**Background**

A university field-robotics group studies navigation on lawns. It needs a robotic lawn mower of its own, because it cannot change the sensors and programs of those on sale. It will build ten a year, and has a stock of scrapped self-balancing scooters to use up.

**Goals**

- Cut at least 200 mm wide at 3,000 rpm. On one side, leave no more than 40 mm uncut inside the mower's edge.
- Set the cutting height from 45 to 60 mm, from above, with a hand tool and no cover removed.
- Run 1.2 hours on a charge at 36 V and 110 W on average. Mow at 0.4 m/s or more and climb 15 degrees.
- Notice a touch at the front or on either side. Take a blow of 600 N low on the nose.
- One press stops wheels and blades without any program. The blades stand still within 2 s, also when someone lifts the mower.
- Find the signal wire buried round the test lawns.

**Constraints**

- Storage bay: 700 mm long, 480 wide, 350 high. One person lifts it: 16 kg at most.
- From each scooter: two hub motors (tyre 165 x 46 mm, axle 16 mm with one flat), their motor board (126 x 98 mm), and a 36 V, 4.4 Ah battery of 140 x 80 x 65 mm.
- The group's navigation set: computer 100 x 80 mm, depth camera 90 x 25 x 25 mm, and a lidar 39 mm square that needs a level view all round.
- Outdoor use, in wet grass and showers.
- The group's small printing workshop makes it. Its bed is 250 mm, and there is no money for moulds.
- Materials and bought parts: 1,500 euros a mower, without the scooter and the navigation set.

# The design

**What the lawn asks of 14 kg**

The two hub motors weigh 5.2 kg and the battery 1.05 kg. With housings, cutter and boards I budget 14 kg.

On 15 degrees the pull is 14 x 9.81 x sin 15° = 36 N, or 1.5 N m at each wheel of 82.5 mm radius. The hub motors are rated at about 4.3 N m, so they need no reducer. I limit them to 60 rpm for mowing, which is 0.52 m/s.

At that speed the mower carries 0.5 x 14 x 0.52² = 1.9 J into an obstacle. The battery holds 36 x 4.4 = 158 Wh, and 1.2 hours at 110 W take 132 Wh.

**Where the blades and the battery go**

A cutter between the wheels is the shortest layout. Each motor with its axle takes 115.5 mm of width. At a 60 mm cut the blades would pass only 2 mm under the bolts of the axle clamps, so the two can't overlap in plan. That would leave at least 115 mm uncut on each side, where the brief wants one side within 40 mm.

So the cutter goes ahead of the axle, with one castor in front of it. The battery takes the place between the wheels, with its middle 8 mm behind the axle. There its whole weight helps their grip; further forward, part of it would rest on the castor. The computer goes over the cutter. Laid flat behind the rear boards, its 80 mm alone would take a length of 627 past 700.

A cutter on the centre line would need a swath of 332 mm to come within 40 mm of the edge. Its tips would run at 52 m/s and load the same battery. I move the cutter 66 mm to the left instead. Blade tips on a circle of about 224 mm then reach within 28 mm of the left edge. The castor's sweep clears them by 17 mm.

**A shell that feels the side as well as the nose**

A sprung bar across the nose would be cheaper, but it feels nothing at the side. I float the whole front shell on four rubber posts, 6 mm each way. A wedge under the shell has two flanks at 45 degrees, which press the levers of two switches. Each switch sits on a slide and is set to open after 2 mm.

The posts can't stop the mower. With a shear modulus of 0.5 N/mm², each gives 0.5 x 314 / 36 = 4.4 N/mm, so all four take about 0.3 J of the 1.9 J in 6 mm. The rest goes into hard stops kept apart from the switches: the shell's rim meets the cutter tub, and a peg meets a pocket in the nose frame. Over the blades, a ribbed shelf in the left lobe lands on the cutter's tower 0.3 mm beyond the float.

**Holding a scooter axle in a printed body**

The axle's flat must hold the motor's peak of 12 N m. Four M8 bolts drawn to 4 N m give about 4 / (0.2 x 0.008) = 2,500 N each. On half the flat's width, 4.7 mm, their 10 kN resist 47 N m.

Over a groove of 16 x 40 mm, that clamping force is 16 N/mm² for good, and printed PETG would creep under it. So a milled 6061 block and a steel cap clamp the axle. Only the block's four M5 screws enter the plastic.

**The cutter and its height**

Three blades swing on an aluminium disc of 190 x 2 mm and fold back when they hit something. At 3,000 rpm each 3.6 g blade pulls with 0.0036 x 0.0935 x 314² = 33 N. The motor's 0.28 N m give 88 W at that speed. A turned hub sits straight on its 8 mm shaft.

Spacers under the disc would set the height cheaply, but the mower would have to be turned over. Instead the motor stands in a cup that slides in a tower of the cutter tub. An M6 screw moves it 1 mm a turn, and a hex key reaches the screw through the gap between shell and cradle. A radial stop screw in a groove ends the travel at 40 and 70 mm.

**Stopping without a program**

The stop button's closed contact feeds the coils of two relays in series on the motor supply. When they drop, a 2.2 ohm resistor lies across that supply, and all three motors brake into it through their drivers' diodes.

The castor hangs on a stem that drops 8 mm when the nose is lifted. Its head opens a switch in the cutter driver's run and brake lines.

**Keeping rain off the boards**

The computer, camera and controller sit in their own box, with foam gaskets in its joints, squeezed from 3 to 2 mm. The tubs below are open round the cutter motor, and have drains. A 40 mm fan draws air through a hooded grille, and it leaves downward past the cutter motor. The computer may take 4 A at 5 V, so that supply is built for 5 A.

**What is printed and what is not**

Ten mowers a year don't pay for moulds. A separate metal frame would add cost and mass without saving one cover, so the printed tubs are the chassis. They are of PETG, which softens near 80 °C, so how hot the black tubs get in the sun has to be measured. The motor cup is ASA, for the heat.

I size the pieces to the 250 mm bed, and the cutter tub uses 249 mm of it. That leaves no room for a brim at its ends. Its deck is only 176 mm wide, though, so pads one layer thick, which the model doesn't have yet, must be added at its four corners. They reach out sideways only, and are cut off afterwards. Four pieces don't fit: the shell halves (375 mm), the electronics box (about 300 mm with its hoods) and its lid (290 mm). Splitting the box or its lid would put a seam beside the boards, and each shell half would need a second seam. So these four are sintered in nylon. Flat metal pieces are cut by laser.

**Leads, assembly and service**

Slit grommets close the holes for the leads of the wheel motors and bump switches, and a slit gasket closes the way to the nose. The holes for the switches and the nose are wide enough for a small plug. Open forks in the cutter tub take the leads to the nose. Leads to the shell, the motor cup and the rear cover have slack.

The wheel arches go on the rear tub first, with the driver reaching through the wheel wells. The motors come in from below. Blade guard, cutter tub, nose with castor, and motor cup follow. Then come the shell, the boards and the electronics box, and the disc goes on last.

The rear cover comes off with two screws. Then the battery's lead can be unplugged, and the battery comes out from below behind four more. To reset the bump switches, the electronics box must come off.

**Check against the brief**

- Swath: met, 224 mm against 200. Uncut strip on the left, at most 40 mm: met, 28 mm, or 34 mm with the shell pushed out. The contact strip named below makes it 205.5 + 8 - 178.4 = 35 mm.
- Cutting height, 45 to 60 mm: met, 40 to 70 mm, from above. At the lowest cut about 40 mm of the cup is guided while the screw acts 49 mm off its axis. It would cock at a friction of 40 / (2 x 49) = 0.4, so the cup is greased with silicone when it goes in, and again if it turns stiff.
- 3,000 rpm: the motor's rating. To be tested in grass, since the controller doesn't read the cutter's speed.
- Run time: 158 / 110 = 1.4 hours on paper. The draw is to be tested, and the wheels' brakes named below may add at most 158 / 1.2 - 110 = 22 W. That is for a pack as new. These are used, and even without the brakes each must still hold 132 / 158 = 84% of its charge, so every pack has to be measured and weak ones left out.
- Speed: met, 0.52 m/s against 0.4. Slope: met for torque, 1.5 of 4.3 N m; grip on wet grass is to be tested, and if the wheels slip, their tyres need cleats. With the power cut the mower doesn't hold on a slope. I expect it to roll at up to 1 m/s.
- Touch: on the shell, 2 mm of float take about 4 x 4.4 x 2 = 35 N, to be tested. Missed along the wheel arches, which are fixed. Each needs a contact strip that stands out 8 mm past the wheel and is wired to the controller.
- 600 N on the nose: missed. I expect the nylon to yield locally. The lower nose needs a thicker wall or more ribs, which have to be sized for that blow.
- Left lobe against a rigid post at full mowing speed: I estimate only 0.4 mm left to the blades. This must be tested, with the blades off, before anyone mows at that speed. The lobe and its shelf must be stiffened; until then trials run on level ground at 47 rpm, where 0.41 m/s leaves 0.5 x 14 x 0.41² = 1.2 J, and only after the same test at that speed.
- One press cuts the wheel and cutter motors without a program: met by the circuit. Wheels stopped: missed on a slope, where they roll on. The axle stands still, so each driven wheel needs a spring-applied shoe behind its tyre, which brakes with well over 1.5 N m when wet. The stop button's circuit holds it off at some cost in run time, and needs a larger 12 V supply. Blades within 2 s: to be tested, about 1.5 s expected.
- Lifting: to be tested at the nose. Missed when only the rear is lifted, since the castor stays loaded. Each axle block must hang on a hinge at its inner edge, so that an unloaded wheel drops and opens a switch in series with the castor's. Whether the blocks stay up on a side slope is to be tested.
- Signal wire: two coils in the nose, to be tested.
- Size, at most 700 x 480 x 350 mm: met, 627 x 418 x 297 mm with the shell's float, or 427 mm wide with the contact strips. Mass: 14 kg estimated, to be weighed with the changes named here, which may add 2 kg. That would use up the whole 16 kg, so the changed model needs a list of masses first.
- Lidar view: met. Its lens is at 290 mm, and the stop button ends at 273.
- Showers: to be tested. The tubs are not watertight, so the power board, wheel board and cutter driver in them need a coat of lacquer. The lidar stands in the open, and its maker must be asked whether it bears rain.
- Cost: not costed. Prices for all materials, circuit boards, and bought, sintered and metal pieces, without the scooter and the navigation set, must be added up against the 1,500 euros. Printed tubs as chassis, sintering for only four pieces and laser-cut flat parts serve it.
- Printing the cutter tub: to be tested. The pads hold its corners only from the sides, so they may still lift. If they do, the tub must be shortened to make room for a brim.

The model that follows has none of these changes yet. All of them must be built in and tested before it is released.

design.py (build123d, millimetres) builds the pieces and their assembly, and ends with product, the parts list, where each made piece names the folder of its shop programs. Its other words: bodies: what moves as one, the first standing still; joins: how the copies of a body hold; joints: a tree, each at 0 in the pose drawn; stops: copies that meet at the end of a range; couples: gears, screws, belts and cables; followers: pushed along until they touch; rolls: how it runs on the floor; cables: drawn only; order: each copy with the way it comes from, and how far; show: about six seconds of the product at work; along: threaded on before the wire is fixed; yearly: how many are made in a year; spec: the ratings, loads, sizes and flows of such a product; drives: what moves each axis. Part 1 of 4:

FILE: design.py
"""A printed robotic lawn mower on two hoverboard hub motors.

The rear axle lies at y = 0, the nose points to -y, and the robot's left side is +x.
Chassis and covers are drawn in the robot's frame; all else stands on its own origin.
"""

import functools
import math

from build123d import *


LOW = (Align.CENTER, Align.CENTER, Align.MIN)
HIGH = (Align.CENTER, Align.CENTER, Align.MAX)
UP, DOWN, LEFT, RIGHT, BACK, FORWARD = (0, 0, 1), (0, 0, -1), (1, 0, 0), (-1, 0, 0), (0, 1, 0), (0, -1, 0)

# Walls and fastenings
WALL, COVER_WALL, PLAY = 4, 3, 0.3
CLEAR = {2.2: 2.6, 2.9: 3.4, 3: 3.4, 4: 4.5, 4.2: 4.5, 5: 5.5, 6: 6.6, 8: 9}
PILOT = {2.2: 1.9, 2.9: 2.4}
INSERT_LENGTH = {3: 5.7, 4: 6, 5: 7, 6: 12.7}
BOSS = {2.9: 8, 3: 9, 4: 11, 5: 13, 6: 15}
PEG_D, PEG_H = 10, 3  # cones that locate one print on the next
FOAM_T, FOAM_GAP = 3, 2  # gaskets of closed-cell foam, squeezed by a third, keep rain off the boards
DRAIN_D, ACCESS_D = 4, 10  # drains for condensation, and holes for a straight driver

# Hub motors
TYRE_D, TYRE_W, RIM_D, WHEEL_X = 165, 46, 124, 148
AXLE_Z = TYRE_D / 2
AXLE_D, AXLE_FLAT, AXLE_OUT, AXLE_BORE = 16, 6.5, 58, 8
HUB_COVER, RIM_FACE, RIM_FACE_D, SPOKES = 4, 56, 106, 5
STATOR_D, STACK_FROM, STACK, SLOTS, STATOR_SEAT = 100, 13, 26, 27, 20
MAGNETS, MAGNET_T, MAGNET_W, AIR_GAP, DRUM_BORE = 30, 3, 9.8, 0.5, 112
INNER_BEARING, OUTER_BEARING = (17, 35, 10, -4), (15, 32, 9, 42)  # 6003 and 6002: bore, outside, width, place

# Axle clamps
CLAMP_X, CLAMP_L, CLAMP_W, CLAMP_EAR_W, CLAMP_EAR = 112, 40, 52, 80, 9
CLAMP_TOP, CLAMP_SPLIT, CLAMP_CAP = 16, -5.5, 8
CLAMP_BOLTS, CLAMP_SCREWS = (21, 32), (21, 67)

# Rear tub and its cover
BODY_HALF, BODY_REAR, BODY_R, BODY_TOP = 76, 92, 11, 212
TUB_FOOT, TUB_TOP, TUB_CHIN, TUB_BEAM_TOP, TUB_DRAINS = 48, 187, 18, 111, [(68, -68), (68, 40)]
COVER_SCREW, TONGUE_W, TONGUE_L = (58, BODY_REAR + 7), 22, 10
COVER_HALF = BODY_HALF - PLAY  # the cover slides between the wheel arches
BATTERY, BATTERY_Y, LEAD_Y, LEAD_NOTCH = (80, 140, 65), 8, -26, (28, 16)
HATCH, HATCH_T, HATCH_SCREWS, HATCH_SEAL = (130, 162), 2, (112, 120), (2.8, 7.2)  # the seal's edges, from the battery
STRAP_Y, STRAP_W, STRAP_T, STRAP_R, STRAP_HALF, STRAP_FOOT, STRAP_HOLE_X = 28, 30, 1.5, 2, 41, 63, 55
STRAP_Z, PAD, PAD_T, PAD_SQUEEZE = 60, (70, STRAP_W), 6, 2
TRAY_Z, TRAY_T, TRAY_HALF, TRAY_FRONT, TRAY_REAR = 130, 2, 63, -113, 86
TRAY_SCREW, CLINCH_HOLE = (55, -86), 4.2
MOTOR_CABLE, MOTOR_CABLE_HOLE, GUIDE_W, GUIDE_X, GUIDE_Z = 6, 14, 8, 19, 124  # the guide takes a cable of 7
GUIDE_D, GUIDE_FRONT_X, SWITCH_LEAD, SWITCH_LEAD_HOLE = 14, 29, 3, 10  # every hole passes a JST XH plug, 9.3 over its corners
TUB_WINDOW, TUB_WINDOW_AT, GUIDE_SEAL = (20, 14), (0, 156), (22, 6)

# Rear blade guard
GUARD_T, GUARD_R, GUARD_HALF, GUARD_LIP_Y, GUARD_SCREWS_X, GUARD_SCREW_Z = 3, 3, 183, -148, (22, 62), 57
GUARD_CHAMFER = 0.3

# Floating shell
SHELL_REAR, SHELL_GAP, SHELL_FOOT, SKIRT_FOOT, FLOAT = -135, 10, 52, 27, 6
CROWN_Y, CROWN_Z, CROWN_R, SADDLE_R = -185, 201, 710, 800
NOSE_Y, BROW_R, FACET_FALL = -490, 15, 8
CHEEK_INNER, CHEEK_OUTER, CHEEK_LEAN, FLANK_REAR_X = (91, -443), (150, -408), 22, 196
SHELL_ROWS = [  # y, x of the crease, x and radius of the shoulder, x of the side, z of its knee
    (-495, 144, 149, 4, 150, 110), (-450, 144, 148.5, 4, 150, 128), (-405, 144, 149, 4, 151, 124),
    (-360, 144.5, 150, 5, 157.5, 118), (-315, 145, 151, 5, 165.5, 110), (-270, 145.5, 152.5, 6, 173, 104),
    (-225, 146.5, 158, 10, 180.5, 104), (-180, 148, 171, 20, 188.5, 115), (SHELL_REAR, 149, 185, 30, FLANK_REAR_X, 135)]
OPENING_HALF, OPENING_Y, OPENING_R, RIM_DEPTH, DRIP_HALF, DRIP_H, DRIP_W = 98.5, -380, 18, 10, 82, 2.5, 12
NOSE_LOBE_Y, NOSE_LOBE = -416, [(94, 63), (82, 98), (70, 107)]  # radius and height
CUTTER_X, CUTTER_Y, SIDE_LOBE = 66, -250, [(140, 89), (127, 94), (100, 95)]
SEAM_FLANGE = [(-472, 115), (-452, 137), (-436, 143), (-422, 149), (OPENING_Y, 157)]  # its lower edge
SEAM_SCREWS_Y, SEAM_SCREW_X, SEAM_TAB = (-428, -462), -9, 10
CONTACT_AT, CONTACT_D = (30, 116), 8  # blind holes for charging contacts
LIGHT_AT, LIGHT_TILT, LIGHT_L, LIGHT_H, LIGHT_DEPTH, LIGHT_SCREWS, LIGHT_SOCKET = (9, 50), 15, 83, 21, 9, 31, 8
SKIRT_SCREW_AT = (41, 38.5)
SKIRT_LUG, SKIRT_LUG_IN, SKIRT_LUG_R, SKIRT_BOSS_H, NOSE_SKIRT_WALL = 5, 7.5, 5.5, 11, 6
SIDE_LUG_IN, SIDE_LUG_R, LOBE_LUG_ANGLES = 5.5, 4.5, (-42, -18, 6)  # the lugs beside the blades are slimmer
FENDER_Z, FENDER_SPAN, FENDER_RIB_T = 89, (-47, 12), 6  # a shelf in the left lobe, between these angles
FENDER_KNEE, FENDER_GUSSET, FENDER_TOE = 72, 34, 15  # the underside of its ribs clears blades and nuts at the highest cut
NOTCH_RIB = (11, 8, 45)  # width, height and reach of a rib in the corner beside the nose lobe, which a bump bends most
SKIRT_SEAMS = [((90, -443), 52), ((159, -354.7), 61)]  # mitres in the corners beside the lobes: place and heading

# Shell posts
POSTS, RECESS_D = [(129, -407, 171), (123, -157, 208)], 21  # the floors of the screw recesses
POST_D, POST_H, POST_PLATE, POST_NUT = 20, 40, 2, 8
SHELL_WASHER_T, SHELL_NUT_T = 1, 2.5
BRACKET_REACH, BRACKET_W, BRACKET_H, BRACKET_T, BRACKET_SCREWS = 35, 36, 28, 6, (18, 19)

# Wheel arches
ARCH_FRONT, ARCH_FOOT, ARCH_WALL, WELL_R = SHELL_REAR + SHELL_GAP, 70, 3.5, 98
ARCH_ROWS = {  # y: the outline over the wheel, as x and z
    ARCH_FRONT: [(70, 202), (110, 206), (148, 212), (166, 210), (179, 202), (188, 186), (195, 160), (199, 125)],
    -100: [(70, 199), (110, 204), (148, 209), (166, 207), (179, 199), (188, 184), (195, 164), (199.5, 140)],
    -75: [(70, 196), (110, 200), (148, 205), (165, 203), (178, 195), (187, 184), (195, 173), (200, 161)],
    -50: [(70, 191), (110, 195), (148, 200), (164, 197), (176, 191), (186, 185), (195, 183), (200, 177)],
    -25: [(70, 186), (110, 190), (148, 196), (162, 194), (174, 189), (186, 188), (195, 190), (200, 187)],
    0: [(70, 181), (110, 185), (148, 192), (161, 191), (173, 188), (186, 189), (195, 193), (200, 190)]}
RIB_TOP, RIB_HALF, RIB_END, RIB_FOOT, RIB_LEAN, RIB_BLEND = 199, 31, 152, 160, 32, 8
ARCH_HOLE_AT, ARCH_HOLE_D, SHOULDER_KNEE = (-129, -108), 5, -117
WELL_WALL_X, SHELF_T = 134, 12
ARCH_SCREWS, ARCH_PEGS, ARCH_BOSS = [(-80, 112), (-58, 150), (52, 112), (52, 148)], [(-105, 140), (68, 88)], 11  # y and z

# Cutter tub, which also cradles the electronics box
CRADLE_HALF, CRADLE_FRONT, CRADLE_TOP, CRADLE_R = 88, -374, 215, 14
DECK_Z, DECK_DRAINS, TUB_RIM_X = 84, [(78, -362), (78, -136)], 69
TUB_SCREWS, TUB_PEGS = [(45, 98), (45, 170)], [(62, 134)]  # x and z
NOSE_SCREWS, NOSE_PEGS = [(60, 116), (60, 139)], [(73, 127)]  # x and z
TOWER_D, TOWER_TOP, TOWER_LOW, PIN_Z = 84, 160, 136, 116
PIN_D, PIN_L, PIN_BOSS, PIN_TIP_GAP = 6, 20, 15, 0.8  # the stop screw sits in a long insert, and takes the thrust of the height screw
# The height screw stands under the gap between shell and cradle, where a hex key reaches it; a turn is 1 mm of cut
HEIGHT_R, HEIGHT_ANGLE, HEIGHT_SEAT_Z, HEIGHT_SCREW_L, HEIGHT_PITCH, HEIGHT_WASHER_T = 49, 55, 154, 60, 1, 1.6
KEY_W, KEY_H, KEY_NUT_Z, HEIGHT_NUT, HEIGHT_END_PLAY = 15, 42, 31, (5.2, 1.8), 0.2  # the key on the cup carries a lock nut, which keeps the setting
GUIDE_EYES_Y = (-160, -215, -285, -320)
POCKET_MOUTH, POCKET_LINTEL = 33, 176
POCKET, POCKET_FLOOR, POCKET_FOOT = [(64, -351), (35, -322)], 157, 147  # the corners of the switches' pocket

# Nose frame and castor
CASTOR_Y, CASTOR_D, CASTOR_W, CASTOR_H, CASTOR_TRAIL = -430, 75, 25, 100, 24
CASTOR_T, CASTOR_HUB, CASTOR_AXLE, CASTOR_RACE, CASTOR_RACE_H, CASTOR_STUD = 2.5, 32, 8, 50, 9, (10, 25)
STEM_D, STEM_PLAY, STEM_GUIDE, STEM_HEAD, STEM_HEAD_T, STEM_TAP, STEM_CHAMFER, CASTOR_DROP, SOCKET_D = 16, 0.5, 24, 28, 3, 27.5, 0.5, 8, 26
CROSS_WALL, CROSS_WALL_HALF, CROSS_WALL_TOP, LIFT_TIP_X, LIFT_LEFT = (-433, -425), 55.5, 123, -9.5, 0.5  # LIFT_LEFT: what the lever has left at full drop
NOSE_FLOOR, NOSE_WALL, NOSE_TOP, NOSE_TIP, NOSE_SIDE_Y, NOSE_RIB_X = 6, 5, 148, (60, -448), -426, 44
COIL_AT, COIL_D, COIL_H = (72, -425), 10, 20

# Bump switches and the wedge that works them
WEDGE_HALF, WEDGE_NECK, WEDGE_Y, WEDGE_Z, WEDGE_T = 21, 9, -375, 159, 10
WEDGE_FLANK, WEDGE_FLANK_RUN, WEDGE_SEAT, WEDGE_SCREW = (12, -337), 6, 156, (15, -396)  # the middle of a flank
WEDGE_FOOT_T, WEDGE_GRIP, WEDGE_RECESS_D = 5, 2.4, 6.2  # the screws' heads are sunk, and float clear over the nose frame
WEDGE_CHIN, CHANNEL_HALF = 5, 25  # the head reaches down into a channel, so that it stays on the levers when a bump tips the shell
LIMIT_HALF, LIMIT_Y, LIMIT_DEPTH, LIMIT_WALL = 8, (-404, -386), 5, 5  # the shell's peg in the nose frame
SWITCH_CASE, SWITCH_BELOW, SWITCH_PITCH = (19.8, 10.2, 6.4), 2.9, 9.5
# A lever lies flat on its case at 0 degrees, and switches at 4.8 +-2.9: its tip scatters by +-2.3. Each slide is set so that
# its switch opens after 2 mm of the shell's float; the lever takes the other 4, and springs at its free end beyond that.
LEVER_HINGE, LEVER_L, LEVER_W, LEVER_T, LEVER_FREE, LEVER_REST, PLUNGER_X = (-8.6, 7.6), 45, 3.6, 0.3, 12.5, 6.6, -2.5
SLIDE_X, SLIDE_Y, SLIDE_T, SLIDE_SCREW, SLIDE_TRAVEL = (-10, 23), (-9, 5), 7, (17, -2), 2.5  # in the switch's frame

# Cutter
CUT_HEIGHT, CUT_LOW, CUT_HIGH = 55, 40, 70
DISC_D, DISC_T, BLADES, BLADE_CIRCLE = 190, 2, 3, 166
BLADE_REACH, BLADE_HEEL, BLADE_W, BLADE_T, BLADE_HOLE, BLADE_BEVEL, BLADE_LAND = 29, 9, 18, 0.8, 6.4, 20, 0.1
BUSH_D, BUSH_H, BUSH_FLANGE, BUSH_FLANGE_T, BUSH_BORE = 6, 1.2, 10, 1.2, 4.2
DISC_Z = CUT_HEIGHT + BUSH_H
HUB_FLANGE, HUB_FLANGE_T, HUB_D, HUB_H, HUB_PILOT, HUB_PILOT_H, HUB_CIRCLE, HUB_SET_Z, HUB_CHAMFER = 44, 8, 22, 23, 14, 1.8, 33, 14, 0.5
MOTOR_D, MOTOR_L, MOTOR_SPIGOT, MOTOR_CIRCLE, MOTOR_SHIELD, ROTOR_D = 57, 56, 25, 38, 9, 28
SHAFT_D, SHAFT_L, SHAFT_FLAT, SHAFT_TAP, HUB_FLOOR, HUB_UNREAMED = 8, 25, 3.5, 10, 1, (7.8, 0.5)  # the shaft's end seats on the hub's floor
CUP_D, CUP_PLAY, CUP_BORE, CUP_H, CUP_Z, MOTOR_PLATE_T = 74, 0.4, 58, 57, DISC_Z + 24, 4
CUP_SCREW_CIRCLE, FLUTE_D, FLUTE_ANGLE = 66, 67, 56  # four flutes lead the cooling air past the motor

# Electronics box and lid
BOX_HALF, BOX_FRONT, BOX_REAR, BOX_TOP = 75, -375, -85, 232
BOX_LIP, LIP_T, LID_FOOT, COLLAR, COLLAR_R, COLLAR_GRIP = 2.5, 1.2, 8.2, 46, 8, 1.2
BOX_Y = (BOX_FRONT + BOX_REAR) / 2
BOX_SCREWS, BOX_WINDOWS, BOX_FOOT, KERB = [(66, -340), (66, -160)], [(-29, -108, 44, 16, 0), (-60, -285, 44, 14, 90)], 9, (2, 4)
FAN, FAN_T, FAN_BORE, FAN_HOLES, FAN_AT, DUCT_Z, DUCT_WALL, DUCT_HALF, DUCT_DEPTH = 40, 10, 37.4, 32, (22, -109), (215, 229), 2, 42, 8
LID_SEAL, LID_WASHER_T = (1.5, 5.5), 0.8  # the seal's edges, from the outside
LID_EDGE, LID_EAVE, LID_TOP, LID_HIP, LID_R, LID_SLOPES = 237, 257, 269, 14, 535, (46, 25)
LID_SCREW_X, LID_SCREW_PITCH, LID_SLOT = 66, 137.5, 1.2
CAMERA, CAMERA_Z, WINDOW, HOOD = (90, 25, 25), 209, (82, 19), (96, 28, 2.5)
TRIPOD_D, TRIPOD_PITCH, TRIPOD_L, TRIPOD_DEPTH, TRIPOD_GRIP = 6.35, 1.27, 9.5, 6.5, 3.8  # the camera's 1/4-20 socket
LIDAR_Y, PLATE, PLATE_T, PLATE_R, PLATE_Z, PLATE_SCREWS = -271, 71, 5, 12, 270, 48
LIDAR_BASE, LIDAR_SUNK, LIDAR_BASE_H, LIDAR_D, LIDAR_H, LIDAR_EAR = 38.6, 11, 8, 35, 22, (23.4, 14)

# Rear box and stop button
REAR_BOX_HALF, REAR_BOX_FRONT, REAR_BOX_REAR, REAR_BOX_TOP, REAR_BOX_R, STOP_HOUSING_REAR = 56, -43, 48, 249, 9, 22
STOP_AT, STOP_RECESS, STOP_TOP_SCREW = (-28, -4), (45, 1.6), (-46, -33)
STOP_D, STOP_COLLAR, STOP_COLLAR_H, STOP_STEM, STOP_HEAD, STOP_RISE, STOP_TRAVEL = 22, 27, 12, 20, 40, 26, 4
REAR_BOX_SCREWS, STOP_LOW_SCREWS = [(45, -32), (11, -32), (-45, 37)], [(-11, -32), (-12, 13)]
REAR_BOX_HOLE, CAP_BOSS, CAP_FOOT = (27, 2), 10, 7
BUTTON_X, SOCKET_X, PANEL_Z, PANEL_D = 15, 40, 230, 16

# Boards
BOARD_T, BOARD_R, BOARD_Z, STANDOFF = 1.6, 3, 198, 8
POWER_BOARD, POWER_HOLES, POWER_Y, POWER_MIDDLE = (118, 96), (108, 86), -79, 14  # its middle lies behind its origin
POWER_PLUGS = {"battery": (-52, 13.5), "wheels": (36.5, 12), "cutter": (54, 12), "charge": (-54, -1), "computer": (-43, -27.5), "controller": (-24.5, -29),
               "button": (-41, 56), "stop": (-27, 56), "right light": (24, -29), "left light": (35, -29)}
CONTROL_BOARD, CONTROL_HOLES, CONTROL_Y = (104, 66), (94, 56), -305
CONTROL_PLUGS = {"power": (46, 9.5), "cutter": (46, -12), "lift": (-46, -14), "right coil": (-38, 28), "left coil": (-27, 28), "right bump": (-16, 28), "left bump": (-5, 28), "usb": (14, 33)}
WHEEL_BOARD, WHEEL_HOLES, WHEEL_BOARD_Y, WHEEL_PLATE_T = (98, 126), (86, 114), 37, 3
DRIVER, DRIVER_HOLES, DRIVER_AT, DRIVER_Z = (80, 143, 33), (50, 133), (-28, -240), 94
COMPUTER, COMPUTER_HOLES, COMPUTER_Y, USB_PITCH = (100, 80), (86, 58), -172, 18
IMU, IMU_HOLES, IMU_AT, MODULE_HOLE = (26, 20), 19, (61, -195), 2.75
USB_TONGUE, USB_GRIP, USB_PLUG, USB_STICK = (12, 4.5, 9), 0.04, (16, 8, 30), (15, 7, 8)  # USB-A


def on(point, normal=UP):
    """A place whose z axis leaves a face along its normal."""
    return Plane(point, z_dir=normal).location


def both_sides(points):
    return [(side * x, *rest) for x, *rest in points for side in (1, -1)]


def grid(size, x, y, z):
    return [(x + u * size[0] / 2, y + v * size[1] / 2, z) for u in (1, -1) for v in (1, -1)]


def polar(radius, angle, x=0, y=0):
    return x + radius * math.cos(math.radians(angle)), y + radius * math.sin(math.radians(angle))


def sunk(places, depth):
    return [place * Pos(0, 0, -depth) for place in places]


def side_x(y):
    """The side of the shell at its foot."""
    return CHEEK_OUTER[0] + (FLANK_REAR_X - CHEEK_OUTER[0]) * (y - CHEEK_OUTER[1]) / (SHELL_REAR - CHEEK_OUTER[1])


def crown(x, y):
    """The height of the shell's top, which is arched lengthwise and dished across."""
    radius = CROWN_R + SADDLE_R - math.sqrt(SADDLE_R**2 - x**2)
    return CROWN_Z - CROWN_R + math.sqrt(radius**2 - (y - CROWN_Y) ** 2)


# Faces, and the places where screws enter their threads
CHEEK_WAY = (Vector(*CHEEK_OUTER) - Vector(*CHEEK_INNER)).normalized()
CHEEK_FOOT = Plane((*CHEEK_INNER, 0), CHEEK_WAY, (CHEEK_WAY.Y, -CHEEK_WAY.X, 0))
CHEEK = Plane(CHEEK_FOOT.location * Location((0, SHELL_FOOT, 0), (CHEEK_LEAN, 0, 0)))
LIGHT = CHEEK.location * Location(LIGHT_AT, LIGHT_TILT) * Pos(0, 0, -LIGHT_DEPTH) * Rot(180, 0, 0)
SEAL_TOP = TUB_TOP + FOAM_GAP
BOX_FLOOR = SEAL_TOP + COVER_WALL
GUARD_Y = ARCH_FRONT + TUB_CHIN
SOCKET_TOP = CASTOR_H + STEM_GUIDE
PLATE_TOP = PLATE_Z + PLATE_T
TRAY_TOP = TRAY_Z + TRAY_T
COVER_FRONT = BOX_REAR + FOAM_GAP
BATTERY_TOP = TUB_FOOT + BATTERY[2]
STRAP_TOP = BATTERY_TOP + PAD_T - PAD_SQUEEZE + STRAP_T
STOP_Z = REAR_BOX_TOP - STOP_RECESS[1]
CAMERA_BACK = BOX_FRONT + COVER_WALL + FOAM_GAP + CAMERA[1]
NOSE_HALF = POSTS[0][0] - BRACKET_REACH


def across(place):
    """The same place on the other side of the robot."""
    plane, flip = Plane(place), lambda v: Vector(-v.X, v.Y, v.Z)
    return Plane(flip(plane.origin), -flip(plane.x_dir), flip(plane.z_dir)).location


def paired(places):
    return [*places, *map(across, places)]


WHEELS = paired([Plane((WHEEL_X, 0, AXLE_Z), BACK, LEFT).location])
CLAMPS = paired([Pos(CLAMP_X, 0, AXLE_Z)])
CLAMP_SEATS = [on(p, DOWN) for p in grid(CLAMP_SCREWS, CLAMP_X, 0, AXLE_Z + CLAMP_TOP)]
CLAMP_BOLT_SEATS = [on(p, DOWN) for p in grid(CLAMP_BOLTS, CLAMP_X, 0, AXLE_Z - AXLE_FLAT - CLAMP_CAP)]
ARCH_SEATS = [on((BODY_HALF, y, z), LEFT) for y, z in ARCH_SCREWS]
GUARD_SEATS = paired([on((x, GUARD_Y, GUARD_SCREW_Z), FORWARD) for x in GUARD_SCREWS_X])
ACCESS = paired([on((x, BODY_REAR, z), BACK) for x, z in TUB_SCREWS])
TUB_SEATS = paired([on((x, ARCH_FRONT, z), BACK) for x, z in TUB_SCREWS])
NOSE_SEATS = paired([on((x, CRADLE_FRONT, z), FORWARD) for x, z in NOSE_SCREWS])
POST_FEET = [Pos(x, y, z - WALL - POST_H) for x, y, z in POSTS]
BRACKETS = [*POST_FEET, *[across(foot) * Rot(0, 0, 180) for foot in POST_FEET]]
BRACKET_HOLES = [on((-BRACKET_REACH, side * BRACKET_SCREWS[0] / 2, -BRACKET_SCREWS[1]), LEFT) for side in (1, -1)]
FRONT_BRACKET_SEATS, REAR_BRACKET_SEATS = (paired([foot * hole for hole in BRACKET_HOLES]) for foot in POST_FEET)
COVER_SEATS = paired([on((*COVER_SCREW, TUB_TOP))])
HATCH_SEATS = [on(p, DOWN) for p in grid(HATCH_SCREWS, 0, BATTERY_Y, TUB_FOOT)]
STRAP_SEATS = paired([on((STRAP_HOLE_X, STRAP_Y, STRAP_Z))])
TRAY_SEATS = paired([on((*TRAY_SCREW, TRAY_Z))])
DRIVER_SEATS = [on(p) for p in grid(DRIVER_HOLES, *DRIVER_AT, DRIVER_Z)]
BOX_SEATS = paired([on((x, y, TUB_TOP)) for x, y in BOX_SCREWS])
LID_SEATS = paired([on((LID_SCREW_X, BOX_Y + k * LID_SCREW_PITCH, BOX_TOP)) for k in (-1, 0, 1)])
PLATE_SEATS = [on(p) for p in grid((PLATE_SCREWS, PLATE_SCREWS), 0, LIDAR_Y, PLATE_Z)]
LIDAR_SEATS = [on((side * LIDAR_EAR[0], LIDAR_Y + side * LIDAR_EAR[1], PLATE_TOP)) for side in (1, -1)]
CONTROL_SEATS = [on(p) for p in grid(CONTROL_HOLES, 0, CONTROL_Y, BOARD_Z)]
COMPUTER_SEATS = [on(p) for p in grid(COMPUTER_HOLES, 0, COMPUTER_Y, BOARD_Z)]
IMU_SEATS = [on((IMU_AT[0], IMU_AT[1] + side * IMU_HOLES / 2, BOARD_Z)) for side in (1, -1)]
USB = [(USB_PITCH * (k - 1.5), COMPUTER_Y - COMPUTER[1] / 2, BOARD_Z + 9) for k in range(4)]  # supply, controller, radio, camera
USB_SEATS = [Plane(socket, LEFT, FORWARD).location for socket in USB]
FAN_SEATS = [on(p) for p in grid((FAN_HOLES, FAN_HOLES), *FAN_AT, DUCT_Z[0])]
CAMERA_SEAT = on((0, CAMERA_BACK - CAMERA[1] / 2, CAMERA_Z - CAMERA[2] / 2), DOWN)
POWER_SEATS = [on(p) for p in grid(POWER_HOLES, 0, POWER_Y + POWER_MIDDLE, TRAY_Z)]
WHEEL_BOARD_SEATS = [on(p) for p in grid(WHEEL_HOLES[::-1], 0, WHEEL_BOARD_Y, TRAY_Z)]
TRAY_REAR_SEATS, TRAY_NUT_SEATS = WHEEL_BOARD_SEATS[::2], [seat * Rot(180, 0, 0) for seat in WHEEL_BOARD_SEATS[1::2]]
REAR_BOX_SEATS = [on((x, y, BODY_TOP), DOWN) for x, y in REAR_BOX_SCREWS]
STOP_LOW_SEATS = [on((x, y, BODY_TOP), DOWN) for x, y in STOP_LOW_SCREWS]
STOP_SEAT = on((*STOP_TOP_SCREW, BODY_TOP))
HEIGHT_SEAT = on((*polar(HEIGHT_R, HEIGHT_ANGLE, CUTTER_X, CUTTER_Y), HEIGHT_SEAT_Z))
HEIGHT_NUT_SEAT = Location((*polar(HEIGHT_R, HEIGHT_ANGLE), KEY_NUT_Z), HEIGHT_ANGLE)
PIN_SEAT = on((CUTTER_X + CUP_D / 2 + PIN_BOSS, CUTTER_Y, PIN_Z), LEFT)
HINGE = Pos(*LEVER_HINGE, SWITCH_CASE[2] / 2)
SWITCH_HOLES = [Pos(side * SWITCH_PITCH / 2, 0) for side in (1, -1)]
LEVER_TIP = (Pos(*LEVER_HINGE) * Rot(0, 0, LEVER_REST) * Pos(LEVER_L, LEVER_T / 2)).position
SLIDE = Location((*WEDGE_FLANK, POCKET_FLOOR + SLIDE_T), 135) * Pos(-LEVER_TIP)
SLIDES = [SLIDE, across(SLIDE) * Pos(0, 0, -SLIDE_T) * Rot(0, 180, 0)]
SWITCHES = [SLIDE, across(SLIDE) * Pos(0, 0, SWITCH_CASE[2]) * Rot(0, 180, 0)]
SWITCH_SEATS = paired([SLIDE * hole for hole in SWITCH_HOLES])
SLIDE_SEATS = paired([SLIDE * Pos(*SLIDE_SCREW, -SLIDE_T)])
LEAD_SEATS = paired([on((*polar(COVER_WALL, 45, *polar(16, -45, *POCKET[1])), POCKET_LINTEL - 4), (1, 1, 0))])
LIFT_HINGE_Z = SOCKET_TOP - LIFT_LEFT - LEVER_T / 2
LIFT_ANGLE = math.degrees(math.asin((CASTOR_DROP + LIFT_LEFT) / LEVER_L))
LIFT_SWITCH = Plane((LIFT_TIP_X - LEVER_L - LEVER_HINGE[0], CROSS_WALL[0], LIFT_HINGE_Z - LEVER_HINGE[1]), LEFT, FORWARD).location
LIFT_SEATS = [LIFT_SWITCH * hole for hole in SWITCH_HOLES]
SEAM_SEATS = [on((SEAM_SCREW_X, y, crown(0, y) - RIM_DEPTH), DOWN) for y in SEAM_SCREWS_Y]
WEDGE_SEAT_LEFT = on((*WEDGE_SCREW, WEDGE_SEAT), DOWN)
LIGHT_SEATS = [LIGHT * Pos(0, side * LIGHT_SCREWS / 2, 0) for side in (1, -1)]
CHEEK_SEAT = CHEEK_FOOT.location * Pos(*SKIRT_SCREW_AT, -COVER_WALL)
NOSE_LUGS = [polar(NOSE_LOBE[0][0] - SKIRT_LUG_IN, -35, 0, NOSE_LOBE_Y)]
CHEEK_LUGS = [(side_x(-378) - SKIRT_LUG_IN, -378)]
SIDE_LUGS = [*(polar(SIDE_LOBE[0][0] - SIDE_LUG_IN, a, CUTTER_X, CUTTER_Y) for a in LOBE_LUG_ANGLES), (side_x(-166) - SIDE_LUG_IN, -166)]
SKIRT_SEATS = [on((x, y, SHELL_FOOT), DOWN) for x, y in NOSE_LUGS + CHEEK_LUGS + SIDE_LUGS]
GUIDE_MOUTH = on((GUIDE_FRONT_X, CRADLE_FRONT, GUIDE_Z), BACK)
GROMMETS = paired([on((BODY_HALF, 0, AXLE_Z), LEFT)])
DISC = Pos(CUTTER_X, CUTTER_Y, DISC_Z)
MOTOR = Pos(CUTTER_X, CUTTER_Y, CUP_Z + MOTOR_PLATE_T)
CUP_SEATS = [on((*polar(CUP_SCREW_CIRCLE / 2, 90 * k), 0), DOWN) for k in range(4)]
MOTOR_HOLES = [polar(MOTOR_CIRCLE / 2, 45 + 90 * k) for k in range(4)]
HUB_HOLES = [polar(HUB_CIRCLE / 2, 45 + 90 * k) for k in range(4)]
PIVOTS = [Location(polar(BLADE_CIRCLE / 2, 360 * k / BLADES), 360 * k / BLADES) for k in range(BLADES)]


def bore(places, diameter, depth):
    """Holes that start on the faces given."""
    with Locations(*places):
        Cylinder(diameter / 2, depth, align=HIGH, mode=Mode.SUBTRACT)


def through(places, screw, thickness):
    """Clearance holes in a wall that lies on the faces given."""
    with Locations(*places):
        Cylinder(CLEAR[screw] / 2, thickness, align=LOW, mode=Mode.SUBTRACT)


def bosses(places, screw, height):
    with Locations(*places):
        Cylinder(BOSS[screw] / 2, height, align=HIGH)


def insert_holes(places, screw, spare=2):
    bore(places, screw + 1, INSERT_LENGTH[screw] + spare)


def pegs(places, mode=Mode.ADD):
    play = PLAY if mode == Mode.SUBTRACT else 0
    with Locations(*places):
        Cone(PEG_D / 2 + play, PEG_D / 2 - PEG_H, PEG_H + play, align=LOW, mode=mode)


def block(x, y, z, mode=Mode.ADD):
    """A box between three pairs of limits."""
    with Locations(tuple((a + b) / 2 for a, b in (x, y, z))):
        Box(*(abs(b - a) for a, b in (x, y, z)), mode=mode)


def turned(*outline, mode=Mode.ADD):
    """Revolves an outline of radii and heights about z."""
    with BuildSketch(Plane.XZ) as section:
        Polygon(*outline, align=None)
    revolve(section.sketch, Axis.Z, mode=mode)


def symmetric(*half):
    """A polygon from its corners on the left side."""
    Polygon(*half, *[(-x, y) for x, y in reversed(half)], align=None)


def other_hand(part):
    with BuildPart() as mirrored:
        add(part.mirror(Plane.YZ))
    return mirrored.part


# ---------------------------------------------------------------- Floating shell


@functools.cache
def saddle(inset):
    """All that lies under the shell's top, on the left side."""
    axis = Axis((0, CROWN_Y, CROWN_Z - CROWN_R), LEFT)
    top = [(x, crown(x, CROWN_Y) - inset) for x in (0, 110, 220)]
    with BuildPart() as under:
        with BuildSketch(Plane.XZ.offset(-CROWN_Y), mode=Mode.PRIVATE) as section:
            with BuildLine():
                ThreePointArc(*top)
                Polyline(top[2], (top[2][0], -100), (0, -100), top[0])
            make_face()
        revolve(section.sketch.rotate(axis, -28), axis, 72)
    return under.part


def flank(inset):
    """The facet beside the crease, the shoulder and the side, which widens toward the wheel."""
    fall, foot = math.tan(math.radians(FACET_FALL)), SHELL_FOOT - inset
    with BuildPart() as body:
        for y, crease, shoulder, radius, side, knee in SHELL_ROWS:
            facet = [(x, crown(crease, y) - 1.05 * inset - (x - crease) * fall) for x in (100, shoulder - inset)]
            with BuildSketch(Plane.XZ.offset(-y)):
                with BuildLine():
                    FilletPolyline(*facet, (side - inset, knee), radius=max(radius - inset, 1.5))
                    Polyline((side - inset, knee), (side - inset, foot), (-5, foot), (-5, facet[0][1]), facet[0])
                make_face()
        loft()
    return body.part


def lobe(outline, inset):
    """A round guard over the castor or the blades."""
    foot = SHELL_FOOT - inset
    with BuildPart() as guard:
        steps = [(r - inset, z - inset * share) for (r, z), share in zip(outline, (0.6, 1, 1))]
        turned((0, foot), (steps[0][0], foot), *steps, (0, steps[-1][1]))
    return guard.part.rotate(Axis.Z, 180)


@functools.cache
def shell_skin(inset):
    with BuildPart() as skin:
        add(saddle(inset))
        split(bisect_by=CHEEK.offset(-inset), keep=Keep.BOTTOM)
        split(bisect_by=Plane.XZ.offset(-NOSE_Y - inset), keep=Keep.BOTTOM)
        brow = skin.faces().filter_by(GeomType.TORUS)[0].edges().filter_by(lambda e: e.bounding_box().max.Y < OPENING_Y + 30)
        fillet(brow, BROW_R - inset)
        add(flank(inset), mode=Mode.INTERSECT)
        with Locations((0, NOSE_LOBE_Y)):
            add(lobe(NOSE_LOBE, inset))
        with Locations((CUTTER_X, CUTTER_Y)):
            add(lobe(SIDE_LOBE, inset))
        split(bisect_by=Plane.YZ)
        split(bisect_by=Plane.XZ.offset(-SHELL_REAR))
    return skin.part


def opening(more):
    """The outline of the opening round the cradle."""
    with BuildSketch(Plane.XY.offset(WEDGE_SEAT)) as outline:
        with Locations((0, OPENING_Y - more)):
            RectangleRounded(2 * (OPENING_HALF + more), -OPENING_Y, OPENING_R + more, align=(Align.CENTER, Align.MIN))
    return outline.sketch


@functools.cache
def shell_fittings():
    """What hangs under the shell's top: rim, seam flange, ribs, bosses and half of the peg that limits its float"""
    with BuildPart() as fittings:
        extrude(opening(COVER_WALL), CROWN_Z - WEDGE_SEAT + 20)
        add(saddle(RIM_DEPTH), mode=Mode.SUBTRACT)
        split(bisect_by=Plane.XZ.offset(-SHELL_REAR))
        with BuildSketch(Plane.YZ):  # the flange runs on into the nose, which takes the bumps
            tip = NOSE_LOBE_Y - NOSE_LOBE[0][0]
            Polygon((tip, NOSE_LOBE[0][1]), *SEAM_FLANGE, (OPENING_Y, CROWN_Z), (tip, CROWN_Z), align=None)
        extrude(amount=WALL, dir=LEFT)
        with Locations(*[(x, y, z - WALL) for x, y, z in POSTS]):
            Cylinder(RECESS_D / 2 + COVER_WALL, 20, align=LOW)
        bosses([WEDGE_SEAT_LEFT], 2.9, 20)
        with BuildSketch(Plane.XY.offset(SHELL_FOOT)):
            with Locations(CHEEK_INNER):
                Circle(NOTCH_RIB[2])
            add(skirt_outline(NOTCH_RIB[0]), mode=Mode.SUBTRACT)
        extrude(amount=NOTCH_RIB[1])
        block((0, LIMIT_HALF), LIMIT_Y, (WEDGE_SEAT, CROWN_Z))
        add(shell_skin(COVER_WALL / 2), mode=Mode.INTERSECT)
        block((0, WEDGE_HALF + 1), (WEDGE_SCREW[1] - 7, OPENING_Y), (NOSE_TOP - 10, WEDGE_SEAT), Mode.SUBTRACT)
        block((0, WEDGE_HALF + 1), (OPENING_Y - 6, OPENING_Y), (WEDGE_SEAT, WEDGE_Z + WEDGE_T + 0.5), Mode.SUBTRACT)
        block((0, LIMIT_HALF), LIMIT_Y, (NOSE_TOP - LIMIT_DEPTH, WEDGE_SEAT))
    return fittings.part


def drip_lip():
    """A low ramp along the front of the opening."""
    with BuildPart() as lip:
        for x in (0, DRIP_HALF / 2, DRIP_HALF):
            toe = OPENING_Y - DRIP_W
            with BuildSketch(Plane.YZ.offset(x)):
                edge = crown(x, OPENING_Y)
                Polygon((OPENING_Y, edge + DRIP_H), (toe, crown(x, toe) - 0.8), (toe, crown(x, toe) - 2), (OPENING_Y, edge - 2), align=None)
        loft()
    return lip.part


@functools.cache
def shell_half():
    """The left half of the shell, without the holes of its seam."""
    with BuildPart() as half:  # sintered in nylon, since it is longer than the filament printer
        add(shell_skin(0))
        add(shell_skin(COVER_WALL), mode=Mode.SUBTRACT)
        add(shell_fittings())
        extrude(opening(0), CROWN_Z, mode=Mode.SUBTRACT)
        add(drip_lip())
        with Locations(*POSTS):
            Cylinder(RECESS_D / 2, 20, align=LOW, mode=Mode.SUBTRACT)
        bore([on(p) for p in POSTS], CLEAR[5], WALL + 1)
        bore([WEDGE_SEAT_LEFT], PILOT[2.9], 9)
        bosses(LIGHT_SEATS, 2.9, LIGHT_DEPTH - 1)
        bore(LIGHT_SEATS, PILOT[2.9], LIGHT_DEPTH - 2)
        with BuildSketch(Plane(LIGHT)):
            RectangleRounded(LIGHT_L, LIGHT_H, 4)
        extrude(amount=-LIGHT_DEPTH - 1, mode=Mode.SUBTRACT)
        with Locations(*sunk(LIGHT_SEATS, LIGHT_DEPTH - 0.5)):  # pips over the light's screws
            Cone(1.5, 3.5, 1.7, align=HIGH)
        contact = [on((CONTACT_AT[0], NOSE_Y + 9, CONTACT_AT[1]), BACK)]
        bosses(contact, 5, 8)
        bore(contact, CONTACT_D, 7)
        for lugs, radius in ((NOSE_LUGS + CHEEK_LUGS, SKIRT_LUG_R), (SIDE_LUGS, SIDE_LUG_R)):
            with Locations(*[on((*lug, SHELL_FOOT), DOWN) for lug in lugs]):
                Cylinder(radius, SKIRT_BOSS_H, align=HIGH)
        bore(SKIRT_SEATS, PILOT[2.9], 9.5)
        with BuildSketch(Plane(CHEEK_SEAT * Rot(0, 90, 0))):  # a tab behind the skirt's side screw
            rise = SHELL_FOOT - SKIRT_SCREW_AT[1]
            Polygon((0, -6), (8, -6), (8, rise), (-5, rise + 12), (-2, rise), (0, rise), align=None)
        extrude(amount=6, both=True)
        insert_holes([CHEEK_SEAT], 3, 3)
    return half.part


def fender():
    """A ribbed shelf over the disc, which lands on the cutter's tower before a bump bends the lobe into the blades"""
    rim, reach, top = SIDE_LOBE[0][0], TOWER_D / 2 + FLOAT + PLAY, FENDER_Z + COVER_WALL
    lug, foot = rim - SIDE_LUG_IN, SHELL_FOOT + SKIRT_BOSS_H
    under = [(reach, DECK_Z), (reach + FENDER_TOE, FENDER_Z), (lug - FENDER_GUSSET, FENDER_Z), (lug, FENDER_KNEE), (rim, FENDER_KNEE)]
    with BuildPart() as shelf:
        with BuildSketch(Plane.XY.offset(FENDER_Z)):
            Polygon((0, 0), *[polar(2 * rim, angle) for angle in FENDER_SPAN], align=None)
        extrude(amount=COVER_WALL)
        for angle in LOBE_LUG_ANGLES:  # each boss of the skirt runs up into a rib
            with Locations((*polar(lug, angle), foot)):
                Cylinder(SIDE_LUG_R, top - foot, align=LOW)
            with BuildSketch(Plane.XZ.rotated((0, 0, angle))):
                Polygon(*under, (rim, top + rim - reach), (reach, top), align=None)
            extrude(amount=FENDER_RIB_T / 2, both=True)
        with BuildSketch():  # room for the tower over the whole float
            RectangleRounded(2 * reach, 2 * reach, TOWER_D / 2)
        extrude(amount=CROWN_Z, mode=Mode.SUBTRACT)
        add(Pos(-CUTTER_X, -CUTTER_Y) * shell_skin(COVER_WALL / 2), mode=Mode.INTERSECT)
    return Pos(CUTTER_X, CUTTER_Y) * shelf.part


def make_shell_left():
    with BuildPart() as shell:
        add(shell_half())
        add(fender())
        for x, y, z in (seat.position for seat in SEAM_SEATS):  # tabs reach under the right half, and are screwed from below
            block((x - SEAM_TAB / 2, WALL), (y - SEAM_TAB / 2, y + SEAM_TAB / 2), (z - WALL, z))
        through(SEAM_SEATS, 3, WALL)
    return shell.part


def make_shell_right():
    with BuildPart() as shell:
        add(other_hand(shell_half()))
        with BuildPart():
            bosses(SEAM_SEATS, 3, 2 * RIM_DEPTH)
            add(other_hand(saddle(COVER_WALL / 2)), mode=Mode.INTERSECT)
        for x, y, z in (seat.position for seat in SEAM_SEATS):
            block((x, 1), (y - SEAM_TAB / 2 - PLAY, y + SEAM_TAB / 2 + PLAY), (z - WALL - PLAY, z), Mode.SUBTRACT)
        insert_holes(SEAM_SEATS, 3, 1.3)
    return shell.part


def skirt_outline(inset):
    with BuildSketch() as outline:
        corners = [CHEEK_INNER, CHEEK_OUTER, (side_x(ARCH_FRONT), ARCH_FRONT)]
        Polygon(*corners, *[(-x, y) for x, y in reversed(corners)], align=None)
        offset(amount=-inset, kind=Kind.INTERSECTION)
        with Locations((0, NOSE_LOBE_Y)):
            Circle(NOSE_LOBE[0][0] - inset)
        with Locations((CUTTER_X, CUTTER_Y)):
            Circle(SIDE_LOBE[0][0] - inset)
    return outline.sketch


def skirt_seam(k, shift):
    place, heading = SKIRT_SEAMS[k]
    return Plane(place, z_dir=polar(1, heading)).offset(shift)


def skirt_segment(y, lugs, behind=None, before=None, wall=COVER_WALL, lug_r=SKIRT_LUG_R):
    """A length of the left skirt between seams, with the ribs that are screwed up into the shell."""
    height = SHELL_FOOT - SKIRT_FOOT
    with BuildPart() as segment:
        with BuildSketch(Plane.XY.offset(SKIRT_FOOT)):
            add(skirt_outline(0))
            add(skirt_outline(wall), mode=Mode.SUBTRACT)
        extrude(amount=height)
        block((0, 2 * FLANK_REAR_X), y, (0, CROWN_Z), Mode.INTERSECT)
        if behind is not None:
            split(bisect_by=skirt_seam(behind, PLAY / 2))
        if before is not None:
            split(bisect_by=skirt_seam(before, -PLAY / 2), keep=Keep.BOTTOM)
        ends = [skirt_seam(k, 0) for k in (behind, before) if k is not None]
        fillet(segment.edges().filter_by(Axis.Z).filter_by(lambda e: any(abs(end.to_local_coords(e.center()).Z) < PLAY for end in ends)), 0.5)
        seats = [on((*lug, SHELL_FOOT), DOWN) for lug in lugs]
        with Locations(*seats):
            Cylinder(lug_r, height, align=LOW)
        with Locations(*sunk(seats, -height)):
            CounterBoreHole(CLEAR[2.9] / 2, 3.2, height - SKIRT_LUG)
    return segment.part


def make_nose_skirt():
    with BuildPart() as skirt:
        add(skirt_segment((NOSE_Y - 30, NOSE_LOBE_Y), NOSE_LUGS, before=0, wall=NOSE_SKIRT_WALL))
        mirror(about=Plane.YZ)
    return skirt.part


def make_cheek_skirt_left():
    with BuildPart() as skirt:
        add(skirt_segment((NOSE_Y, CUTTER_Y), CHEEK_LUGS, behind=0, before=1))
        with Locations(CHEEK_SEAT * Pos(0, 0, COVER_WALL)):
            CounterSinkHole(CLEAR[3] / 2, 3.4, COVER_WALL + 1, 90)
    return skirt.part


def make_cheek_skirt_right():
    return other_hand(make_cheek_skirt_left())


def make_side_skirt_left():
    return skirt_segment((NOSE_Y, SHELL_REAR), SIDE_LUGS, behind=1, lug_r=SIDE_LUG_R)

def make_side_skirt_right():
    return other_hand(make_side_skirt_left())


def make_bump_wedge():
    """Joins the shell halves round their peg. Its head presses the levers of the bump switches, and takes none of the blow."""
    riser, foot, (x, y), run = OPENING_Y - 5, WEDGE_SEAT - WEDGE_FOOT_T, WEDGE_FLANK, WEDGE_FLANK_RUN
    with BuildPart() as wedge:
        with BuildSketch(Plane.XY.offset(WEDGE_Z)):
            head = [(WEDGE_NECK, y - run - 3), (x + run, y - run - 3), (x + run, y - run), (x - run, y + run)]
            symmetric((WEDGE_HALF, riser), (WEDGE_HALF, WEDGE_Y), (WEDGE_NECK + 2, WEDGE_Y), (WEDGE_NECK, WEDGE_Y + 5), *head)
        extrude(amount=WEDGE_T)
        with BuildSketch(Plane.XY.offset(WEDGE_Z)):
            symmetric(*head)
        extrude(amount=-WEDGE_CHIN)
        block((-WEDGE_HALF, WEDGE_HALF), (riser, OPENING_Y - 0.5), (foot, WEDGE_Z))
        block((-WEDGE_HALF, WEDGE_HALF), (WEDGE_SCREW[1] - 6, riser), (foot, WEDGE_SEAT))
        block((-LIMIT_HALF - PLAY, LIMIT_HALF + PLAY), (LIMIT_Y[0], LIMIT_Y[1] + PLAY), (foot, WEDGE_SEAT), Mode.SUBTRACT)
        through(paired([WEDGE_SEAT_LEFT]), 2.9, WEDGE_GRIP)
        bore(paired([on((*WEDGE_SCREW, foot), DOWN)]), WEDGE_RECESS_D, WEDGE_FOOT_T - WEDGE_GRIP)
    return wedge.part


def make_switch_slide():
    """Carries a bump switch on z = 0, and is set along y in its slot; it is turned over for the right side"""
    with BuildPart() as slide:
        block(SLIDE_X, SLIDE_Y, (-SLIDE_T, 0))
        bore(SWITCH_HOLES, PILOT[2.2], SLIDE_T)
        with BuildSketch():
            with Locations(SLIDE_SCREW):
                SlotCenterToCenter(2 * SLIDE_TRAVEL, CLEAR[3], rotation=90)
        extrude(amount=-SLIDE_T, mode=Mode.SUBTRACT)
    return slide.part


# ---------------------------------------------------------------- Chassis


def arch_section(y, inset):
    row = [Vector(*p) for p in ARCH_ROWS[y]]
    ways = [(row[min(k + 1, len(row) - 1)] - row[max(k - 1, 0)]).normalized() for k in range(len(row))]
    points = [p + Vector(way.Y, -way.X) * inset for p, way in zip(row, ways)]
    points[0], points[-1] = Vector(row[0].X, row[0].Y - inset), row[-1] - Vector(inset, inset)
    with BuildSketch(Plane.XZ.offset(-y - inset * (y == ARCH_FRONT))) as section:
        with BuildLine():
            Spline(*points)
            Polyline(points[-1], (points[-1].X, ARCH_FOOT - 5), (points[0].X, ARCH_FOOT - 5), points[0])
        make_face()
    return section.sketch


def arch_skin(inset):
    """Carries on the shell's lines, flares over the wheel and rolls down behind it."""
    sections = [arch_section(y, inset) for y in ARCH_ROWS]
    with BuildPart() as skin:
        loft(sections)
        revolve(sections[-1].split(Plane.XY.offset(AXLE_Z)), Axis((0, 0, AXLE_Z), RIGHT), 180)
    return skin.part


def arch_room():
    with BuildPart() as room:
        add(arch_skin(ARCH_WALL))
        for x in (BODY_HALF + WALL, WELL_WALL_X + WALL):  # the flange, and the wall of the wheel well
            block((x - (20 if x < WELL_WALL_X else WALL), x), (-200, 200), (0, CROWN_Z + 30), Mode.SUBTRACT)
    return room.part


def arch_rib():
    with BuildPart() as rib:
        with BuildSketch(Plane.XY.offset(RIB_TOP)):
            with Locations((RIB_END, 0)):
                RectangleRounded(100, 2 * RIB_HALF, 9, align=(Align.MAX, Align.CENTER))
        extrude(amount=RIB_FOOT - RIB_TOP, taper=-RIB_LEAN)
        fillet(rib.edges().group_by(Axis.Z)[-1], 5)
    return rib.part


def arch_shoulder():
    """The cradle's round shoulder, which runs out against the rib."""
    with BuildPart() as shoulder:
        for y, x, z in ((ARCH_FRONT, CRADLE_HALF, CRADLE_TOP), (SHOULDER_KNEE, CRADLE_HALF, CRADLE_TOP), (RIB_HALF - 10, BODY_HALF + 2, BODY_TOP - 8)):
            with BuildSketch(Plane.XZ.offset(-y)) as section:
                with Locations((x, z)):
                    Rectangle(30, 40, align=Align.MAX)
                fillet(section.vertices().group_by(Axis.X)[-1].sort_by(Axis.Y)[-1], BODY_R)
        loft(ruled=True)
    return shoulder.part


@functools.cache
def make_wheel_arch_left():
    shelf = AXLE_Z + CLAMP_TOP
    with BuildPart() as arch:
        add(arch_skin(0))
        add(arch_rib())
        fillet(arch.edges(Select.NEW).filter_by(lambda e: e.center().X > BODY_HALF), RIB_BLEND)
        add(arch_shoulder())
        add(arch_room(), mode=Mode.SUBTRACT)
        block((BODY_HALF, 2 * WHEEL_X), (-200, 200), (ARCH_FOOT, 2 * BODY_TOP), Mode.INTERSECT)
        mouth = WHEEL_X + TYRE_W - 2
        with BuildSketch(Plane.YZ.offset(mouth)):
            with Locations((0, AXLE_Z / 2)):
                SlotCenterToCenter(AXLE_Z, 2 * WELL_R, rotation=90)
        extrude(amount=20, mode=Mode.SUBTRACT)
        block((BODY_HALF, WELL_WALL_X), (ARCH_FRONT, ARCH_FRONT + TUB_CHIN), (ARCH_FOOT, DECK_Z), Mode.SUBTRACT)  # room for the blades and their guard
        block((BODY_HALF + 1, WELL_WALL_X + 1), (-CLAMP_EAR_W / 2 - 2, CLAMP_EAR_W / 2 + 2), (shelf, shelf + SHELF_T))
        insert_holes(CLAMP_SEATS, 5)
        for x, width in ((BODY_HALF - 1, MOTOR_CABLE_HOLE + 6), (WELL_WALL_X - 1, AXLE_D + 6)):  # cable and axle come in from below
            with BuildSketch(Plane.YZ.offset(x)):
                with Locations((0, AXLE_Z / 2)):
                    SlotCenterToCenter(AXLE_Z, width, rotation=90)
            extrude(amount=WALL + 2, mode=Mode.SUBTRACT)
        through(ARCH_SEATS, 5, WALL)
        bore(sunk(ARCH_SEATS, BODY_HALF - WELL_WALL_X - WALL), ACCESS_D, WALL)  # the driver comes through the wheel well
        sockets = [on((BODY_HALF, y, z), LEFT) for y, z in ARCH_PEGS]
        with Locations(*sockets):
            Cylinder(PEG_D / 2 + 2, PEG_H + 3, align=LOW)
        pegs(sockets, Mode.SUBTRACT)
    return arch.part


def make_wheel_arch_right():
    with BuildPart() as arch:
        add(other_hand(make_wheel_arch_left()))
        bore([on((*ARCH_HOLE_AT, BODY_TOP))], ARCH_HOLE_D, 15)
    return arch.part


def rear_tub_body(inset):
    with BuildPart() as body:
        front, foot = ARCH_FRONT + inset, TUB_FOOT + inset
        with BuildSketch(Plane.YZ):  # the chin keeps clear of the blades, and the wall over it is doubled for the lower screws
            knee = DECK_Z + 0.4 * inset
            beam = [(front, TUB_BEAM_TOP + inset), (front + inset, TUB_BEAM_TOP), (front + inset, knee - inset)] if inset else [(front, knee)]
            Polygon((front, TUB_TOP + inset), *beam, (front + TUB_CHIN, knee - TUB_CHIN), (front + TUB_CHIN, foot),
                    (BODY_REAR - inset, foot), (BODY_REAR - inset, TUB_TOP + inset), align=None)
        extrude(amount=BODY_HALF - inset, both=True)
        fillet(body.edges().filter_by(Axis.Z).group_by(Axis.Y)[-1], BODY_R - inset)
    return body.part


def wall_boss(seat, wall_x):
    """A boss under a seat, carried by a gusset from the side wall."""
    x, y, z = seat.position
    side, half = math.copysign(1, x), BOSS[4] / 2
    edge, wall = x - side * half, side * (wall_x + 1)
    with BuildSketch(Plane.XZ.offset(-y)) as gusset:
        Polygon((edge, z), (wall, z), (wall, z - 11 - abs(wall - edge)), (edge, z - 11), align=None)
    extrude(gusset.sketch, half, both=True)


def tub_passages(y, depth):
    """The cable guide and the window between the two tubs."""
    with BuildSketch(Plane.XZ.offset(-y)) as ways:
        with Locations(TUB_WINDOW_AT):
            Rectangle(*TUB_WINDOW)
        chamfer(ways.vertices().filter_by(lambda v: v.Y > TUB_WINDOW_AT[1]), 6)
        with Locations((GUIDE_X, GUIDE_Z)):
            Circle(GUIDE_D / 2)
    extrude(ways.sketch, depth, both=True, mode=Mode.SUBTRACT)


def battery_bay(more, z):
    """The outline of the battery, with a notch for its lead."""
    with BuildSketch(Plane.XY.offset(z)) as bay:
        with Locations((0, BATTERY_Y)):
            RectangleRounded(BATTERY[0] + 2 * more, BATTERY[1] + 2 * more, 2 + more)
        with Locations((-BATTERY[0] / 2, LEAD_Y)):
            RectangleRounded(LEAD_NOTCH[0] + 2 * more, LEAD_NOTCH[1] + 2 * more, 2 + more)
    return bay.sketch


def hatch_seal(more, z):
    with BuildSketch(Plane.XY.offset(z)) as seal:
        add(battery_bay(HATCH_SEAL[1] + more, 0))
        add(battery_bay(HATCH_SEAL[0] - more, 0), mode=Mode.SUBTRACT)
    return seal.sketch


def make_rear_tub():
    floor, inner = TUB_FOOT + WALL, BODY_HALF - WALL
    with BuildPart() as tub:
        add(rear_tub_body(0))
        add(rear_tub_body(WALL), mode=Mode.SUBTRACT)
        extrude(battery_bay(3.75, floor), STRAP_Z - floor - 1)  # the battery goes in from below, inside a kerb
        extrude(battery_bay(0.75, TUB_FOOT), STRAP_Z - TUB_FOOT, mode=Mode.SUBTRACT)
        bosses(STRAP_SEATS + HATCH_SEATS, 4, STRAP_Z - TUB_FOOT)
        bore([on((x, y, floor)) for x, y in both_sides(TUB_DRAINS)], DRAIN_D, WALL)
        extrude(hatch_seal(PLAY, TUB_FOOT), FOAM_GAP, mode=Mode.SUBTRACT)
        for seat in TRAY_SEATS + TRAY_REAR_SEATS:
            wall_boss(seat, inner)
        for x, y, z in (seat.position for seat in paired(ARCH_SEATS)):
            half, wall, face = BOSS[5] / 2, math.copysign(inner + 1, x), math.copysign(BODY_HALF - ARCH_BOSS, x)
            with BuildSketch(Plane.XZ.offset(-y)):
                Polygon((wall, z + half), (face, z + half), (face, z - half), (wall, z - half - abs(wall - face)), align=None)
            extrude(amount=half, both=True)
        for x, y, z in (seat.position for seat in GUARD_SEATS):
            block((x - BOSS[4] / 2, x + BOSS[4] / 2), (y + 1, y + 11), (floor, z + BOSS[4] / 2))
        for x, y, z in (seat.position for seat in COVER_SEATS):
            with BuildSketch(Plane.YZ.offset(x)):
                Polygon((BODY_REAR - 1, z), (BODY_REAR - 1, z - 25), (y + 6, z - 11), (y + 6, z), align=None)
            extrude(amount=BOSS[4] / 2, both=True)
        insert_holes(STRAP_SEATS + TRAY_SEATS + COVER_SEATS + HATCH_SEATS + GUARD_SEATS, 4)
        insert_holes(TRAY_REAR_SEATS, 3)
        insert_holes(paired(ARCH_SEATS), 5)
        with Locations(*sunk(HATCH_SEATS, INSERT_LENGTH[4] + 2)):
            Cone(0.5, 2.5, 2, align=HIGH, mode=Mode.SUBTRACT)
        pegs(paired([on((x, ARCH_FRONT, z), FORWARD) for x, z in TUB_PEGS] + [on((BODY_HALF, y, z), LEFT) for y, z in ARCH_PEGS]))
        bore(ACCESS, ACCESS_D, WALL)
        through(TUB_SEATS, 5, 2 * WALL)
        bore(GROMMETS, MOTOR_CABLE_HOLE, WALL)
        tub_passages(ARCH_FRONT, WALL + 1)
    return tub.part


def cover_body(inset):
    with BuildPart() as body:
        block((inset - COVER_HALF, COVER_HALF - inset), (COVER_FRONT + inset, BODY_REAR - inset), (SEAL_TOP - inset, BODY_TOP - inset))
        fillet(body.edges().filter_by(lambda e: e.center().Z > SEAL_TOP + 1 and e.center().Y > BOX_REAR + 10), BODY_R - inset)
    return body.part


def make_rear_cover():
    """Two tongues hook under the electronics box and two screws hold the back, so that it comes off alone."""
    (x, y), inner, tongue = COVER_SCREW, BODY_HALF - WALL - 2 * PLAY, SEAL_TOP - PLAY
    with BuildPart() as cover:
        add(cover_body(0))
        add(cover_body(WALL), mode=Mode.SUBTRACT)
        for side in (1, -1):
            reach = (side * (inner - TONGUE_W), side * inner)
            block(reach, (COVER_FRONT - TONGUE_L, COVER_FRONT + WALL), (tongue - WALL, tongue))
            block(reach, (COVER_FRONT, COVER_FRONT + WALL), (tongue, SEAL_TOP + 1))
            block((side * (x - 7), side * (x + 7)), (BODY_REAR - 1, y + 6), (SEAL_TOP, SEAL_TOP + WALL))
            block((side * (x - 7), side * (x + 7)), (BODY_REAR + PLAY, y + 6), (TUB_TOP, SEAL_TOP))
        chamfer(cover.edges().group_by(Axis.Y)[0].group_by(Axis.Z)[-1], 1.5)
        through(COVER_SEATS, 4, FOAM_GAP + WALL)
        through(REAR_BOX_SEATS + STOP_LOW_SEATS, 2.9, WALL)
        bosses([STOP_SEAT], 3, 9)
        insert_holes([STOP_SEAT], 3)
        bore([on((*STOP_AT, BODY_TOP)), on((*REAR_BOX_HOLE, BODY_TOP))], STOP_D + 2, WALL)
    return cover.part


def keyway(more, z):
    """The outline of the cup's key, from the cutter's axis"""
    with BuildSketch(Plane.XY.offset(z)) as outline:
        with Locations(polar(HEIGHT_R / 2, HEIGHT_ANGLE)):
            SlotCenterToCenter(HEIGHT_R, KEY_W + 2 * more, rotation=HEIGHT_ANGLE)
    return outline.sketch


def switch_pocket(more, z):
    """The outline of the bump switches' pocket behind the front wall"""
    (side, knee), (corner, rear), slant = *POCKET, more * math.tan(math.radians(22.5))
    with BuildSketch(Plane.XY.offset(z)) as outline:
        symmetric((side + more, CRADLE_FRONT + WALL - more), (side + more, knee + slant), (corner + slant, rear + more))
    return outline.sketch
